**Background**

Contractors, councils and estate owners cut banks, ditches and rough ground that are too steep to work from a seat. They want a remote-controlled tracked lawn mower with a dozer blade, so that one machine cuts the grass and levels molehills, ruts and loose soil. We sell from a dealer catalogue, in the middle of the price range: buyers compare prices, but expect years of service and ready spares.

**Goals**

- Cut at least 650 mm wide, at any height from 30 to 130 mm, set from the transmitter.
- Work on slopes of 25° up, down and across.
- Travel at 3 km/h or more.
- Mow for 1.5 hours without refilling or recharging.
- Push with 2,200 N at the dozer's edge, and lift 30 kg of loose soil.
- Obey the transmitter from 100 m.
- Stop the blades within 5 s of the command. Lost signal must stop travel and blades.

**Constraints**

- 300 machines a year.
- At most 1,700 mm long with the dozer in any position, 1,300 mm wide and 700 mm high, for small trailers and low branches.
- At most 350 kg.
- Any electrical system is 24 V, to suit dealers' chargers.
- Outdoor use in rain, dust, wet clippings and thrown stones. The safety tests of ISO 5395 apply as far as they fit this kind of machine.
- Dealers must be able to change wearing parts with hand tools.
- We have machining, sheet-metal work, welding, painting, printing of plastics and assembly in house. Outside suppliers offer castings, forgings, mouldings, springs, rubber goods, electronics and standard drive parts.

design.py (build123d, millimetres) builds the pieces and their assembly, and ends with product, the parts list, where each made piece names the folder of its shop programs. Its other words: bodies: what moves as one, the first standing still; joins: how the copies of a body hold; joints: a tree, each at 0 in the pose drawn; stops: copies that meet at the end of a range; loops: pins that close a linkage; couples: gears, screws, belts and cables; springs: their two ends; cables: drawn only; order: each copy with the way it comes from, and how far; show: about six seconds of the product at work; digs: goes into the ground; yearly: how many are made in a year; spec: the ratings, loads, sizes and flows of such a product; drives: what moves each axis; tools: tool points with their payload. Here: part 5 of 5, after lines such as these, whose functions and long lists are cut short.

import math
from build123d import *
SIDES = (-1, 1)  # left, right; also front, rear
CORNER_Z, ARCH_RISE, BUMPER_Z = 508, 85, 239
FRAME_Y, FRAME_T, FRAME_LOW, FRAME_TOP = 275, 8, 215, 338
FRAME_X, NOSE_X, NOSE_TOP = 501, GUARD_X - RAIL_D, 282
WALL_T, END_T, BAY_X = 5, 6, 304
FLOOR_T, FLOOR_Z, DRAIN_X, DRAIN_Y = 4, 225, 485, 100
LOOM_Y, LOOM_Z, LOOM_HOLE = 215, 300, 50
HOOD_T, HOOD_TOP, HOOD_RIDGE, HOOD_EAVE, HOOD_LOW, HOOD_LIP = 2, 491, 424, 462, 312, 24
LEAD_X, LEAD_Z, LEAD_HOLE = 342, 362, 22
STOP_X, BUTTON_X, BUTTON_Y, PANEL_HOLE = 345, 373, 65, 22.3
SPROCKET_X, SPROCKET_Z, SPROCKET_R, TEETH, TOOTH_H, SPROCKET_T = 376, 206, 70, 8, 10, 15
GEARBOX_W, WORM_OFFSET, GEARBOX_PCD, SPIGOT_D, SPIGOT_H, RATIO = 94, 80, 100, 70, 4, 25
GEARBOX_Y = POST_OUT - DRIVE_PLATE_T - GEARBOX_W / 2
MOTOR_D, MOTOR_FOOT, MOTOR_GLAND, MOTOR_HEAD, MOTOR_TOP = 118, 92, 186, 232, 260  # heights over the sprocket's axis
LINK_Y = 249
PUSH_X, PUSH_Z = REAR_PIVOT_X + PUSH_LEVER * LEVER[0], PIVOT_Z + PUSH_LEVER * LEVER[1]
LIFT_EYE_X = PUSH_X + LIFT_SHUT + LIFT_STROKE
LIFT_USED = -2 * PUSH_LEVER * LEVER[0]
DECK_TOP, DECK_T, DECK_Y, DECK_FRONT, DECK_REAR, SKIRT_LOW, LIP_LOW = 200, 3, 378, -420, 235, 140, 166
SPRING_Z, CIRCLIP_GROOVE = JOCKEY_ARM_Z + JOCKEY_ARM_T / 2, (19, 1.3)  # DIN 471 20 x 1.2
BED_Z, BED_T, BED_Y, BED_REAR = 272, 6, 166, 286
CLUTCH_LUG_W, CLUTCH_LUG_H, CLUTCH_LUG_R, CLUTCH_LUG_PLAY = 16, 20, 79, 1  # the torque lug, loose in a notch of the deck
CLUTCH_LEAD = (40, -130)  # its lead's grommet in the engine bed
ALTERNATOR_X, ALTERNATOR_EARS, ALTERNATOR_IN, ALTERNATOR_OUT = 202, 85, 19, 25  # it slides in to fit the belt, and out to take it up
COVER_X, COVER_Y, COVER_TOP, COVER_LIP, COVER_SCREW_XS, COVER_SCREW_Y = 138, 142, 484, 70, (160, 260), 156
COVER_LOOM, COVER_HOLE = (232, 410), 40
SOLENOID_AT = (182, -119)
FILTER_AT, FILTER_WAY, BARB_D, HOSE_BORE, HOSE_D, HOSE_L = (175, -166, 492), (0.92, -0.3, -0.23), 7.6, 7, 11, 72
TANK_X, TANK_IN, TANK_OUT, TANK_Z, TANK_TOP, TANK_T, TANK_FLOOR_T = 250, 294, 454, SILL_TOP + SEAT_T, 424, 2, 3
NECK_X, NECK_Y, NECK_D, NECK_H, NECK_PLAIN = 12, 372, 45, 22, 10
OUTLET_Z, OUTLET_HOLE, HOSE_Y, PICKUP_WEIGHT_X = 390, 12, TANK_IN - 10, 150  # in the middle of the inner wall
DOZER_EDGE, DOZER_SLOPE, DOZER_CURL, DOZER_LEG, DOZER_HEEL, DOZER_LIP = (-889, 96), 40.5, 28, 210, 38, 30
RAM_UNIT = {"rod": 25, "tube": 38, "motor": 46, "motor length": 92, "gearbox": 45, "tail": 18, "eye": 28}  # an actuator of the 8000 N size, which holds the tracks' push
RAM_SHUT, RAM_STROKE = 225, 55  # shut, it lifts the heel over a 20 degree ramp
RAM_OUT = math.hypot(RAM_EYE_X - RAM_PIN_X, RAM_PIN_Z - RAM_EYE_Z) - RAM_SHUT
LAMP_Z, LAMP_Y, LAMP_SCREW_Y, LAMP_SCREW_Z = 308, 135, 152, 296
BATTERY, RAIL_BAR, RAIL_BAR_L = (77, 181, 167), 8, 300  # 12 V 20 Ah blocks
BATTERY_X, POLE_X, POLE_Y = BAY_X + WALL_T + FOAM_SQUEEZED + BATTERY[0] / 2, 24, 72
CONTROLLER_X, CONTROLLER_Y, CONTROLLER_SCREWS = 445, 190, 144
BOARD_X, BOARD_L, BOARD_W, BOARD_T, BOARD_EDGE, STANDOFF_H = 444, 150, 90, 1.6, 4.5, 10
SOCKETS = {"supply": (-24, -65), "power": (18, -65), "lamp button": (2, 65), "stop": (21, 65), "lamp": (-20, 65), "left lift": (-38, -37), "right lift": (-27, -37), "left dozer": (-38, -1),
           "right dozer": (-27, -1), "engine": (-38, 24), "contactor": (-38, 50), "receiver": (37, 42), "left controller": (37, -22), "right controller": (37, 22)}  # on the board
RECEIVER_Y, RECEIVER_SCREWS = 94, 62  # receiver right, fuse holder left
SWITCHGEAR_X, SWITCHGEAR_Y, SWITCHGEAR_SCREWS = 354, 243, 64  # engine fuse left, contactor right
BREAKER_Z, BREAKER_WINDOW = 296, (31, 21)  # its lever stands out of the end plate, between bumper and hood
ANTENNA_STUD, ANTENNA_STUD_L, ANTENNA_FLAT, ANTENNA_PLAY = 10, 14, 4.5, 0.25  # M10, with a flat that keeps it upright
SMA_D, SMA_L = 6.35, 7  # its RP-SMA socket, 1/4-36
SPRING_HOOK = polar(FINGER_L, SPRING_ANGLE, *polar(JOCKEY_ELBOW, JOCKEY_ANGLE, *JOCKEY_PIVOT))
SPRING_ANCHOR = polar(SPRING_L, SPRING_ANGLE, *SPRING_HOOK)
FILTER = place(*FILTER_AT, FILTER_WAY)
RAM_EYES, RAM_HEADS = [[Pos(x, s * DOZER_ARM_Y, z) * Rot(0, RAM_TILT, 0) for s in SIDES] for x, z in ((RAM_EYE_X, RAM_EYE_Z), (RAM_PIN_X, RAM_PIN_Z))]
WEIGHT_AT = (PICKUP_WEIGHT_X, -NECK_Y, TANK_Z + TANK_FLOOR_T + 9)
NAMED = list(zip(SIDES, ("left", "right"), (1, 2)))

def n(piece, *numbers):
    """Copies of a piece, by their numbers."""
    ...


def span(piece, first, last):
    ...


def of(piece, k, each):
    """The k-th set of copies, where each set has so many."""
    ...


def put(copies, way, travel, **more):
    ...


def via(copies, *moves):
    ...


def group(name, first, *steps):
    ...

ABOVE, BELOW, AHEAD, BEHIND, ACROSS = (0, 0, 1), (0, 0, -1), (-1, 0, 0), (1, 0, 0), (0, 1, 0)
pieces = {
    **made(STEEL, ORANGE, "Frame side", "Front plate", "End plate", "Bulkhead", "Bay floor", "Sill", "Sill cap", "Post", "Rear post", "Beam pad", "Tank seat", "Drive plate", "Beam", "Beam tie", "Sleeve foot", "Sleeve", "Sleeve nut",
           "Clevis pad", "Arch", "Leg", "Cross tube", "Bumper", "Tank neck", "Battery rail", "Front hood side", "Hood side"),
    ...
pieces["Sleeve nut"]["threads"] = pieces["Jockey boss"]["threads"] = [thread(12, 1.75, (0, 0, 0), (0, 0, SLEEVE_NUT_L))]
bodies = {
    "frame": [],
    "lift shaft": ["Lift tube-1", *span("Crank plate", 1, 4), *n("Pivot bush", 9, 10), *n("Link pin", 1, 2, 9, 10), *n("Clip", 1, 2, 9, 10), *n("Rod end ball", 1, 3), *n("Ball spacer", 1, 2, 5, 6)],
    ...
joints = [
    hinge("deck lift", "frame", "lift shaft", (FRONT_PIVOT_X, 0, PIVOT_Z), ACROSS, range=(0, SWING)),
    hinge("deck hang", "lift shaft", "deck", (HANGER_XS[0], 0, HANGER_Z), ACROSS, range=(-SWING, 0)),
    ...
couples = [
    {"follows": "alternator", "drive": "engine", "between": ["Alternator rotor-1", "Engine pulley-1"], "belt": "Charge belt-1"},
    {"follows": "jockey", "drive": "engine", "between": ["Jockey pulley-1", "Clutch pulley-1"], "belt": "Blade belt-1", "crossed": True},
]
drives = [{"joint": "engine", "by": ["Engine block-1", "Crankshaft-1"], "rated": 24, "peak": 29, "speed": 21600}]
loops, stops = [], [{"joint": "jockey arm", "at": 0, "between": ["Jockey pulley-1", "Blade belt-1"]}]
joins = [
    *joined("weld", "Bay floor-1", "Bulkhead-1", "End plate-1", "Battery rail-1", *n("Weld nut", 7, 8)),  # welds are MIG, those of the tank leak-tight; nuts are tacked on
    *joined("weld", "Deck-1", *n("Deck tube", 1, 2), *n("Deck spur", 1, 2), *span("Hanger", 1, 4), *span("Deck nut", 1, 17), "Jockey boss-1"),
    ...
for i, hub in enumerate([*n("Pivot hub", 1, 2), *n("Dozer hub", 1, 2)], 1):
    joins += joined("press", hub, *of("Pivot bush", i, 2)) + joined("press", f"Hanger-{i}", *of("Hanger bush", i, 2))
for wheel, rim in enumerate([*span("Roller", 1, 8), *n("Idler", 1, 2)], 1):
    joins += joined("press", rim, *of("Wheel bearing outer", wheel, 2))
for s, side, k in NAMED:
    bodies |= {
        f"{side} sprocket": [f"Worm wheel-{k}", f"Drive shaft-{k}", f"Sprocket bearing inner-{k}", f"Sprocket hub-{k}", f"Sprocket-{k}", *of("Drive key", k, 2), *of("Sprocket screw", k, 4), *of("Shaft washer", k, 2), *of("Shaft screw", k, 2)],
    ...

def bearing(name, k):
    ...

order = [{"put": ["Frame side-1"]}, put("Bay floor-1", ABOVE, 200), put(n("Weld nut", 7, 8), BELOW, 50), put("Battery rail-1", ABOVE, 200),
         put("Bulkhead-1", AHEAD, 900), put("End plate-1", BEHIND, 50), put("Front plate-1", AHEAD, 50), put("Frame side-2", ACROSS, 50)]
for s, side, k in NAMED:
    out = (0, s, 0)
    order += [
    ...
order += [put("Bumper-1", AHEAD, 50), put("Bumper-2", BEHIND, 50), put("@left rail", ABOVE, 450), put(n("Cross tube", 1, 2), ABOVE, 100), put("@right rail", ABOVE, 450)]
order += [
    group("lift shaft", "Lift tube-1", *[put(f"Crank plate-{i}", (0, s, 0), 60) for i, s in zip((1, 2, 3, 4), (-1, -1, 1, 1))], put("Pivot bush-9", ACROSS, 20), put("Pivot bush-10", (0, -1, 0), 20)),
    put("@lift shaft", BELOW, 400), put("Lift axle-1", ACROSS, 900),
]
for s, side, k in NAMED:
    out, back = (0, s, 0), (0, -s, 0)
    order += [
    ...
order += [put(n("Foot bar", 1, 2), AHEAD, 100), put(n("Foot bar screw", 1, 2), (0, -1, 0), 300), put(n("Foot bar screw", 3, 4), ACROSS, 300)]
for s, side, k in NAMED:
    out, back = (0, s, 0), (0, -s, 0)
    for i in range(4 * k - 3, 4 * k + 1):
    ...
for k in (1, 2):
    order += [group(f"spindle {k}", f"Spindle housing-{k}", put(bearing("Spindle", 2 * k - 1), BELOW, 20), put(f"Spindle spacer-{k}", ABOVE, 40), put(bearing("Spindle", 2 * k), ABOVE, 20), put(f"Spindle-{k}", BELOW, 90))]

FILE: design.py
order += [
    group("jockey", "Jockey pulley-1", put(bearing("Wheel", 21), BELOW, 20), put("Jockey stud-1", ABOVE, 30), put("Jockey circlip-1", BELOW, 20)),
    group("jockey arm", "Pivot hub-3", put("Jockey arm-1", ABOVE, 30), put("Pivot bush-11", BELOW, 20), put("Pivot bush-12", ABOVE, 20), put("@jockey", BELOW, 50), put("Jockey screw-1", ABOVE, 30)),
    group("power unit", "Engine bed-1", put("Bed grommet-1", ABOVE, 20),
          put(["Engine block-1", "Engine shroud-1", "Fan grille-1", "Fan ring-1", "Silencer-1", "Crankshaft-1"], ABOVE, 80), put(span("Engine screw", 1, 4), BELOW, 80),
          via("Crank key-1", (20, 0, 0), (0, 0, -80)), put("Engine pulley-1", BELOW, 80), put(["Clutch rotor-1", "Clutch pulley-1", "Clutch field-1"], BELOW, 60), put("Crank washer-1", BELOW, 30), put("Crank bolt-1", BELOW, 50),
          put(["Alternator-1", "Alternator rotor-1"], ABOVE, 350), put(n("Alternator washer", 1, 2), BELOW, 70), put(n("Alternator screw", 1, 2), BELOW, 80), {"put": ["Charge belt-1"], "in_place": "wound"},
          put("Start solenoid-1", ABOVE, 350), put(n("Solenoid screw", 1, 2), ABOVE, 350), put("Alternator cover-1", ABOVE, 350), put(span("Cover screw", 1, 4), ABOVE, 350), put("Cover grommet-1", ACROSS, 80)),
    group("deck", "Deck-1", put(span("Deck nut", 1, 4), BELOW, 80), via(span("Deck nut", 9, 13), (10, 0, 0), (0, 0, -80)), via(span("Deck nut", 14, 17), (-10, 0, 0), (0, 0, 40)),
          put(span("Deck nut", 5, 8), ABOVE, 50), put([*n("Deck tube", 1, 2), "Jockey boss-1"], ABOVE, 50), put([*span("Hanger", 1, 4), *n("Deck spur", 1, 2)], ABOVE, 50), put([*span("Bed post", 1, 4), "Spring lug-1"], ABOVE, 120),
          *[via(n("Hanger bush", *numbers), (0, s * 12, 0), (0, 0, 40)) for s, numbers in zip(SIDES, ((2, 3, 6, 7), (1, 4, 5, 8)))],
          put("Curtain-1", AHEAD, 20), put(span("Curtain spacer", 1, 5), AHEAD, 20), put("Curtain strip-1", AHEAD, 20), put(span("Curtain screw", 1, 5), AHEAD, 30),
          put("Rear flap-1", BEHIND, 20), put(span("Curtain spacer", 6, 9), BEHIND, 20), put("Flap strip-1", BEHIND, 20), put(span("Curtain screw", 6, 9), BEHIND, 30),
          put("@spindle 1", BELOW, 120), put("@spindle 2", BELOW, 120), put(span("Housing screw", 1, 8), ABOVE, 160), via("Spindle key-1", (20, 0, 0), (0, 0, 150)), via("Spindle key-2", (0, 20, 0), (0, 0, 150)),
          put(n("Spindle pulley", 1, 2), ABOVE, 160), put(n("Pulley washer", 1, 2), ABOVE, 160), put(n("Pulley screw", 1, 2), ABOVE, 160),
          put("@jockey arm", ABOVE, 160), put("Pivot screw-5", ABOVE, 160), put("@power unit", ABOVE, 200),
          via(n("Bed screw", 1, 3), (0, 0, 24), (0, -60, 0), (0, 0, 320)), via("Bed screw-2", (0, 0, 24), (0, 60, 0), (0, 0, 320)), via("Bed screw-4", (0, 0, 24), (0, 300, 0)),
          {"put": ["Blade belt-1"], "in_place": "wound"}, via("Jockey spring-1", (-300, 0, 0)),
          via("Pulley guard-1", (0, 0, 42), (55, 0, 0), (0, -320, 0)), put("Pulley guard-2", ACROSS, 320), put(span("Guard screw", 1, 4), ABOVE, 400),
          put("Hatch-1", BELOW, 70), put(span("Hatch screw", 1, 4), BELOW, 80), put(n("Blade", 1, 2), BELOW, 40), put(span("Blade screw", 1, 4), BELOW, 40)),
    put("@deck", BELOW, 620),
    *[via(f"Link pin-{i + k}", (0, -s * 40, 0), (0, 0, 20), (0, 0, 300)) for i in (8, 10) for s, side, k in NAMED], put(span("Clip", 9, 12), ABOVE, 40),
]

# Electrics, hoods and tank
order += [
    via(n("Bulkhead grommet", 1, 2), (20, 0, 0), (0, 0, 330)), put([*n("Motor controller", 1, 2), "Engine fuse-1", "Contactor-1", "Receiver-1", "Fuse holder-1", *span("Standoff", 1, 4)], ABOVE, 400),
    put(span("Unit screw", 1, 8), ABOVE, 400), put("Control board-1", ABOVE, 400), put(span("Board screw", 1, 8), ABOVE, 400),
    via("Breaker-1", (-20, 0, 0), (0, 0, 330)), via(n("Unit screw", 9, 10), (-20, 0, 0), (0, 0, 330)),
    put("Antenna-1", BEHIND, 80), via("Antenna nut-1", (-22, 0, 0), (0, 0, 330)),
    put("Battery pad-2", ABOVE, 400), put("Battery-1", ABOVE, 400), put("Battery-2", ABOVE, 400),
    group("strap", "Battery strap-1", put("Battery pad-1", BELOW, 200), put(n("Battery end pad", 1, 2), AHEAD, 40)), put("@strap", ABOVE, 400), put(n("Strap screw", 1, 2), ABOVE, 400),
    group("rear hood", "Rear hood-1", put("Hood side-1", (0, -1, 0), 20), put("Hood side-2", ACROSS, 20), via(n("Weld nut", 3, 5), (0, 10, 0), (0, 0, -70)), via(n("Weld nut", 4, 6), (0, -10, 0), (0, 0, -70)),
          put(["Stop button-1"], ABOVE, 50), put(["Button bezel-1", "Button cap-1"], ABOVE, 50),
          put(["Button bezel-2", "Button cap-2"], ABOVE, 50), put(span("Panel nut", 1, 3), BELOW, 200)),
    via("@rear hood", (0, 0, 30), (3, 0, 0), (0, 0, 330)),
    group("front hood", "Front hood-1", put("Front hood side-1", (0, -1, 0), 20), put("Front hood side-2", ACROSS, 20), via("Weld nut-1", (0, 10, 0), (0, 0, -40)), via("Weld nut-2", (0, -10, 0), (0, 0, -40)),
          put("Lead grommet-1", (0, -1, 0), 20), put("Lead grommet-2", ACROSS, 20)),
    via("@front hood", (0, 0, 30), (-4, 0, 0), (0, 0, 300)),
    put(n("Hood screw", 1, 2), AHEAD, 80), put(n("Hood screw", 3, 4), BEHIND, 80), put(n("Hood side screw", 1, 3, 5), (0, -1, 0), 300), put(n("Hood side screw", 2, 4, 6), ACROSS, 300),
    put("Lamp grommet-1", AHEAD, 100), {"put": span("Cable tie", 1, 6), "in_place": "tied"}, put("Lamp-1", AHEAD, 100), put(n("Lamp screw", 1, 2), AHEAD, 100),
    group("tank", "Tank floor-1", put(n("Tank end", 1, 2), ABOVE, 20), put("Tank shell-1", ABOVE, 120), put("Tank neck-1", ABOVE, 20), put("Fuel pickup-1", ACROSS, 40),
          via("Pickup weight-1", (NECK_X - PICKUP_WEIGHT_X - 8, 0, 0), (0, 0, 130)), put("Fuel cap-1", ABOVE, 30)),
    put("@tank", (0, -1, 0), 300), put(span("Tank washer", 1, 4), ABOVE, 100), put(span("Tank lock washer", 1, 4), ABOVE, 100), put(span("Tank screw", 1, 4), ABOVE, 100),
    group("pump hose", "Pump hose-1", put("Hose clip-1", [-c for c in FILTER_WAY], 20), put("Hose clip-2", FILTER_WAY, 20), put("Fuel filter-1", FILTER_WAY, 20)),
    via("@pump hose", [20 * c for c in FILTER_WAY], (0, 0, 150)),
]

# The dozer is built with its brackets and actuators, and bolted on as one
dozer = [put(n("Dozer arm", 1, 2), (1, 0, -0.5), 60), put("Dozer hub-1", (0, -1, 0), 50), put("Dozer hub-2", ACROSS, 50), put(n("Pivot bush", 6, 7), (0, -1, 0), 20), put(n("Pivot bush", 5, 8), ACROSS, 20)]
for s, side, k in NAMED:
    order += [group(f"{side} bracket", f"Dozer bracket-{k}", put(f"Dozer clevis-{k}", (0, s, 0), 20), put(f"Dozer cheek-{k}", (0, s, 0), 20))]
    dozer += [
        put(f"@{side} bracket", BEHIND, 250), put(f"Pivot screw-{2 + k}", (0, s, 0), 300), *[via(name, (0, -s * 20, 0), (300, 0, 0)) for name in (f"Pivot washer-{k}", f"Pivot nut-{2 + k}")],
        put([f"Dozer actuator-{k}", f"Dozer rod-{k}"], ABOVE, 250), put([f"Link pin-{12 + k}", f"Ram pin-{k}"], (0, s, 0), 300), put(n("Clip", 12 + k, 14 + k), ABOVE, 250),
    ]
order += [group("dozer", "Dozer plate-1", *dozer), put("@dozer", AHEAD, 300)]
for s, side, k in NAMED:
    order += [put(of("Bracket screw", k, 3), (0, s, 0), 300), {"put": [f"Track-{k}"], "in_place": "wound"}]  # endless: levered on from the side with the idler run back


def point(body, at, heading):
    return [body, [round(c, 1) for c in at], [round(c, 3) for c in Vector(heading).normalized()]]


def laid(d, body, *corners):
    """Straight runs with a bend of 3.3 diameters at each corner."""
    corners = [Vector(c) for c in corners]
    ways = [(b - a).normalized() for a, b in zip(corners, corners[1:])]
    points = [point(body, corners[0], ways[0])]
    for corner, a, b in zip(corners[1:], ways, ways[1:]):
        reach = 3.3 * d * math.tan(math.radians(a.get_angle(b)) / 2)
        points += [point(body, corner - a * reach, a), point(body, corner + b * reach, b)]
    return points + [point(body, corners[-1], ways[-1])]


def cable(d, finish, *stretches):
    """Each stretch is a body and its corners; from one stretch to the next the cable hangs free."""
    return {"d": d, "finish": finish, "through": [p for body, *corners in stretches for p in laid(d, body, *corners)]}


def riser(socket, z):
    """From a socket of the board straight up."""
    x, y = SOCKETS[socket]
    return (BOARD_X + x, y, FLOOR_Z + STANDOFF_H + BOARD_T), (BOARD_X + x, y, z)


def leaving(socket, side, y, z):
    """From a socket to the side of the bay, in line with a place in the bulkhead's grommet."""
    return *riser(socket, LOOM_Z + z), (BOARD_X + SOCKETS[socket][0], side * (LOOM_Y + y), LOOM_Z + z)


def loom(x, side, y, z):
    return x, side * (LOOM_Y + y), LOOM_Z + z


def along_frame(side, y, z, layer=0):
    """From the grommet, forward on the frame's top edge, and in under the front hood."""
    top = FRAME_TOP + 3 + 5 * layer
    return loom(286, side, y, z), (274, side * 252, top - 4), (250, side * (FRAME_Y + 4), top), (-215, side * (FRAME_Y + 4), top), (-255, side * (FRAME_Y + 4), LEAD_Z + 5 * layer), (-292, side * 250, LEAD_Z)


def stud(side, y, z=FLOOR_Z + 58):
    """A motor controller's studs: minus, plus and three phases, from the middle of the bay outward."""
    return CONTROLLER_X + 25, side * (CONTROLLER_Y + y), z

# Supply: two 12 V 20 Ah batteries in series. The frame carries no current.
#   24 V by the 125 A engine fuse, 16 mm2: the alternator (28 V, 70 A), which thus never loses its battery, and the starter motor (90 A) by the start solenoid; both return by the engine's earth strap and the alternator's minus cable.
#   All else lies behind the 100 A breaker, which is worked from outside: switched off or tripped, it stops tracks, actuators and engine.
#   24 V, 100 A (200 A for 10 s), after the contactor: two motor controllers, 16 mm2. Each feeds its motor by one 16 mm cable: three phases of 10 mm2, Hall sensors and brake.
#   24 V, 12 A, 2.5 mm2, by the 15 A fuse holder, the board's own fuse and the power button: relays K1 and K2 reverse both deck actuators (1.5 A each), K3 and K4 both dozer actuators (2.5 A each),
#     K5 pulls the start solenoid, K6 lifts the magneto's earth while Q2 opens the fuel cut-off, transistor Q1 pulls the contactor, and the lamp button feeds the lamp (1.5 A).
#     Q3 pulls the blade clutch (1.5 A) through the engine lead, on the transmitter's blade switch and never while K5 cranks.
#   5 V, 0.5 A, from the board's converter: the microcontroller, the receiver, and the speed, direction and enable lines to the controllers.
#   Stop button: one contact opens the contactor's coil, so the brakes fall in; the other drops all relays, the fuel cut-off and the clutch, which stops actuators and engine and brakes the blades. So does a broken engine lead.
RED, LEAD = "red rubber", "black rubber"
POLE = (BATTERY_X + POLE_X, BATTERY[1] / 2 + POLE_Y, FLOOR_Z + BATTERY[2] + 5)
BREAKER_IN, BREAKER_OUT = [(FRAME_X - END_T - 44, e * 14, BREAKER_Z) for e in SIDES]
ENGINE_FUSE_IN, ENGINE_FUSE_OUT = [(SWITCHGEAR_X, -SWITCHGEAR_Y - e * 13, FLOOR_Z + 34) for e in SIDES]
CONTACTOR_IN, CONTACTOR_OUT = [(SWITCHGEAR_X, SWITCHGEAR_Y + e * 11, FLOOR_Z + 50) for e in SIDES]
SOLENOID_IN, SOLENOID_OUT = [(SOLENOID_AT[0], SOLENOID_AT[1] + e * 8.5, BED_Z + 56) for e in SIDES]
FUSE_IN, FUSE_OUT = [(BOARD_X + e * 14, -RECEIVER_Y, FLOOR_Z + 16) for e in SIDES]
SUPPLY = riser("supply", 0)[0]
CHARGE_STUD = (ALTERNATOR_X, 28, BED_Z + 147)


def over(start, z, *rest):
    """Up from a stud, across at a height, and down to another."""
    return start, (*start[:2], z), *[(*p[:2], z) for p in rest], rest[-1]


def service_loop(socket, x, y, z, reach):
    """To a button of the rear hood, with slack enough to lay the hood aside."""
    start, top = riser(socket, z)
    return start, top, (top[0], reach, z), (x + 34, reach, z), (x + 34, y, z), (x, y, z), (x, y, HOOD_TOP - 40)


cables = [
    cable(8, LEAD, ("frame", *[(POLE[0], s * (POLE[1] - 2 * POLE_Y - 6), POLE[2]) for s in SIDES])),
    cable(8, RED, ("frame", (POLE[0], -POLE[1] - 6, POLE[2]), (*ENGINE_FUSE_IN[:2], POLE[2]), ENGINE_FUSE_IN)),
    cable(8, RED, ("frame", (POLE[0] + 6, -POLE[1], POLE[2]), (415, -POLE[1], POLE[2]), (415, BREAKER_IN[1], POLE[2]), (415, *BREAKER_IN[1:]), BREAKER_IN)),
    cable(8, RED, ("frame", BREAKER_OUT, (415, *BREAKER_OUT[1:]), (415, BREAKER_OUT[1], 380), (415, CONTACTOR_IN[1], 380), (*CONTACTOR_IN[:2], 380), CONTACTOR_IN)),
    cable(8, RED, ("frame", *over(CONTACTOR_OUT, 350, stud(1, -22)))),
    cable(8, RED, ("frame", stud(1, -22), (484, CONTROLLER_Y - 22, 365), (484, 22 - CONTROLLER_Y, 365), stud(-1, -22))),
    cable(8, LEAD, ("frame", (POLE[0] + 6, *POLE[1:]), stud(1, -44, POLE[2]), stud(1, -44))),
    cable(8, LEAD, ("frame", *over(stud(1, -44), 335, stud(-1, -44)))),
    cable(5, RED, ("frame", BREAKER_OUT, (FUSE_IN[0], BREAKER_OUT[1], 276), (*FUSE_IN[:2], 276), FUSE_IN)),
    cable(5, RED, ("frame", *over(FUSE_OUT, 290, SUPPLY))),
    cable(5, LEAD, ("frame", *over(SUPPLY, 306, stud(-1, -44)))),
    cable(4, LEAD, ("frame", *riser("contactor", 274), (395, 190, 274), (395, SWITCHGEAR_Y, 274), (395, SWITCHGEAR_Y, 245), (SWITCHGEAR_X + 22, SWITCHGEAR_Y, 245))),
    *[cable(5, LEAD, ("frame", *service_loop(*lead))) for lead in (("stop", STOP_X, 0, 422, 250), ("power", BUTTON_X, -BUTTON_Y, 430, -250), ("lamp button", BUTTON_X, BUTTON_Y, 430, 250))],
    cable(3, LEAD, ("frame", *riser("receiver", 262), (BOARD_X + 15, RECEIVER_Y, 262), (BOARD_X + 15, RECEIVER_Y, FLOOR_Z + 16))),
    # the receiver has two aerials: a coaxial lead to the antenna on the end plate, and for the side that the hood shades, a wire that leaves the steel bay by the right grommet
    cable(3, LEAD, ("frame", (BOARD_X, RECEIVER_Y, FLOOR_Z + 16), (BOARD_X, RECEIVER_Y, BREAKER_Z), (FRAME_X - ANTENNA_STUD_L - SMA_L, RECEIVER_Y, BREAKER_Z))),
    cable(3, LEAD, ("frame", (BOARD_X - 15, RECEIVER_Y, FLOOR_Z + 16), (BOARD_X - 15, RECEIVER_Y, LOOM_Z + 4), loom(BOARD_X - 15, 1, 5, 4), loom(290, 1, 5, 4), loom(290, 1, 5, 100))),
    cable(5, LEAD, ("frame", *leaving("lamp", -1, 1, 17), *along_frame(-1, 1, 17, layer=1)[:-1], (-300, -225, LEAD_Z + 8), (-380, -200, LEAD_Z), (-460, 0, LAMP_SCREW_Z), (-FRAME_X - 30, 0, LAMP_SCREW_Z))),
    # to the deck: starter and charge cable, earth, and the leads of magneto, fuel cut-off, start solenoid and blade clutch
    cable(8, RED, ("frame", *over(ENGINE_FUSE_OUT, 414, (320, -180), (320, 150), loom(338, 1, -9, 10)), loom(298, 1, -9, 10)),
          ("deck", (COVER_LOOM[0], COVER_Y + 6, COVER_LOOM[1] + 7), (COVER_LOOM[0], 90, COVER_LOOM[1] + 7), (ALTERNATOR_X, 33, CHARGE_STUD[2] - 4))),
    cable(8, LEAD, ("frame", (POLE[0], POLE[1] + 6, POLE[2]), (POLE[0], LOOM_Y - 14, POLE[2]), loom(POLE[0], 1, -14, -2), loom(298, 1, -14, -2)),
          ("deck", (COVER_LOOM[0], COVER_Y + 6, COVER_LOOM[1] - 7), (COVER_LOOM[0], 100, COVER_LOOM[1] - 7), (ALTERNATOR_X + 12, 61, BED_Z + 118))),
    cable(5, LEAD, ("frame", *leaving("engine", 1, -6, 4), loom(298, 1, -6, 4)), ("deck", (168, 152, 400), (168, 152, 516), (132, 152, 516), (132, 152, 400), (79, 79, 380))),
    cable(8, LEAD, ("deck", (ALTERNATOR_X - 62, 0, BED_Z + 65), (112, 0, BED_Z + 65))),
    cable(8, RED, ("deck", *over(CHARGE_STUD, 455, SOLENOID_IN))),
    cable(8, RED, ("deck", SOLENOID_OUT, (*SOLENOID_OUT[:2], 375), (104, -112, 375))),
    cable(3, LEAD, ("deck", (100, -50, 300), (128, -74, 300), (SOLENOID_AT[0] - 12, SOLENOID_AT[1] + 12, 300))),
    cable(4, LEAD, ("deck", (32, -104, 300), (*CLUTCH_LEAD, 300), (*CLUTCH_LEAD, 246), (0, -102, 240), (0, -102, DECK_TOP + 7), (0, -CLUTCH_LUG_R, DECK_TOP + 7))),
    # fuel hose from the filter to the tank, with a sag for the deck's stroke, and the limp line inside the tank
    {"d": HOSE_D, "finish": LEAD, "through": [point("deck", (FILTER * Pos(0, 0, 26)).position, FILTER_WAY),
                                              *laid(HOSE_D, "frame", (238, -232, 412), (238, -HOSE_Y, 406), (100, -HOSE_Y, OUTLET_Z), (18, -HOSE_Y, OUTLET_Z))]},
    cable(7, LEAD, ("frame", (0, -TANK_IN - 20, OUTLET_Z), (0, -NECK_Y, OUTLET_Z - 10), (80, *WEIGHT_AT[1:]), (WEIGHT_AT[0] - 8, *WEIGHT_AT[1:]))),
]
for s, side, k in NAMED:
    gland = (SPROCKET_X + WORM_OFFSET - MOTOR_D / 2 - 8, s * GEARBOX_Y, SPROCKET_Z + MOTOR_GLAND)
    lift, dozer = ((-9, 4), (7, 11)) if s < 0 else ((0, 16), (13, 7))  # their places in the grommet
    cables += [
        cable(16, LEAD, ("frame", stud(s, 22, FLOOR_Z + 66), loom(400, s, 2, -10), loom(252, s, 2, -10), (262, s * 219, 408), (262, gland[1], gland[2]), gland)),
        cable(4, LEAD, ("frame", *riser(f"{side} controller", 264), (BOARD_X + 37, s * (CONTROLLER_Y - 64), 264))),
        cable(5, LEAD, ("frame", *leaving(f"{side} lift", s, *lift), loom(284, s, *lift), (272, s * 240, 350), (224, s * LINK_Y, 365), (224, s * LINK_Y, 398)),
              (f"{side} lift actuator", (LIFT_EYE_X + 12, s * LINK_Y, PUSH_Z + 36), (LIFT_EYE_X - 8, s * LINK_Y, PUSH_Z + 36))),
        cable(5, LEAD, ("frame", *leaving(f"{side} dozer", s, *dozer), *along_frame(s, *dozer), (-LEAD_X, s * 250, LEAD_Z), (-LEAD_X, s * 287, LEAD_Z), (-308, s * 290, 372), (-304, s * 301, 404)),
              (f"{side} dozer actuator", *[(RAM_EYES[k - 1] * Pos(x - RAM_UNIT["tail"], 0, RAM_UNIT["motor"])).position for x in (24, 8)])),
    ]

product = {
    "name": "Remote-controlled tracked mower with dozer blade",
    "yearly": 300,
    "pieces": pieces,
    "bodies": bodies,
    "joins": joins,
    "joints": joints,
    "stops": stops,
    "loops": loops,
    "couples": couples,
    "drives": drives,
    "tools": [{"on": "Dozer plate-1", "at": [DOZER_EDGE[0] + 10, 0, DOZER_EDGE[1] + 8], "payload_kg": 30}],
    "digs": ["Dozer plate-1", *n("Dozer arm", 1, 2)],
    "springs": [{"copy": "Jockey spring-1", "from": ["jockey arm", [*SPRING_HOOK, SPRING_Z]], "to": ["deck", [*SPRING_ANCHOR, SPRING_Z]]}],
    "cables": cables,
    "order": order,
    "show": [
        {"move": {"left dozer actuator": 1 - RAM_OUT}, "seconds": 1},
        {"move": {"left lift actuator": -0.9 * LIFT_USED, "engine": 720}, "seconds": 1.5},
        {"move": {"left track": 360, "right track": 360, "engine": 2880}, "seconds": 2, "steady": True},
        {"move": {"left track": 540, "right track": 180, "engine": 3960, "left lift actuator": 0}, "seconds": 1},
        {"move": {"left dozer actuator": RAM_STROKE - RAM_OUT - 5}, "seconds": 1},
    ],
    "spec": {
        "grams": 270000,
        "size": [None, None, CORNER_Z + ARCH_RISE],
        "volts": 24,
        "loads": [{"on": "Dozer plate-1", "newtons": 2200, "way": list(BEHIND), "at": [DOZER_EDGE[0] + 10, 0, DOZER_EDGE[1] + 8]}],
        "flows": [{"of": "petrol", "bar": 0, "in": [NECK_X, -NECK_Y, TANK_TOP + 5], "out": [16, -HOSE_Y, OUTLET_Z], "bore": 4}],
    },
}
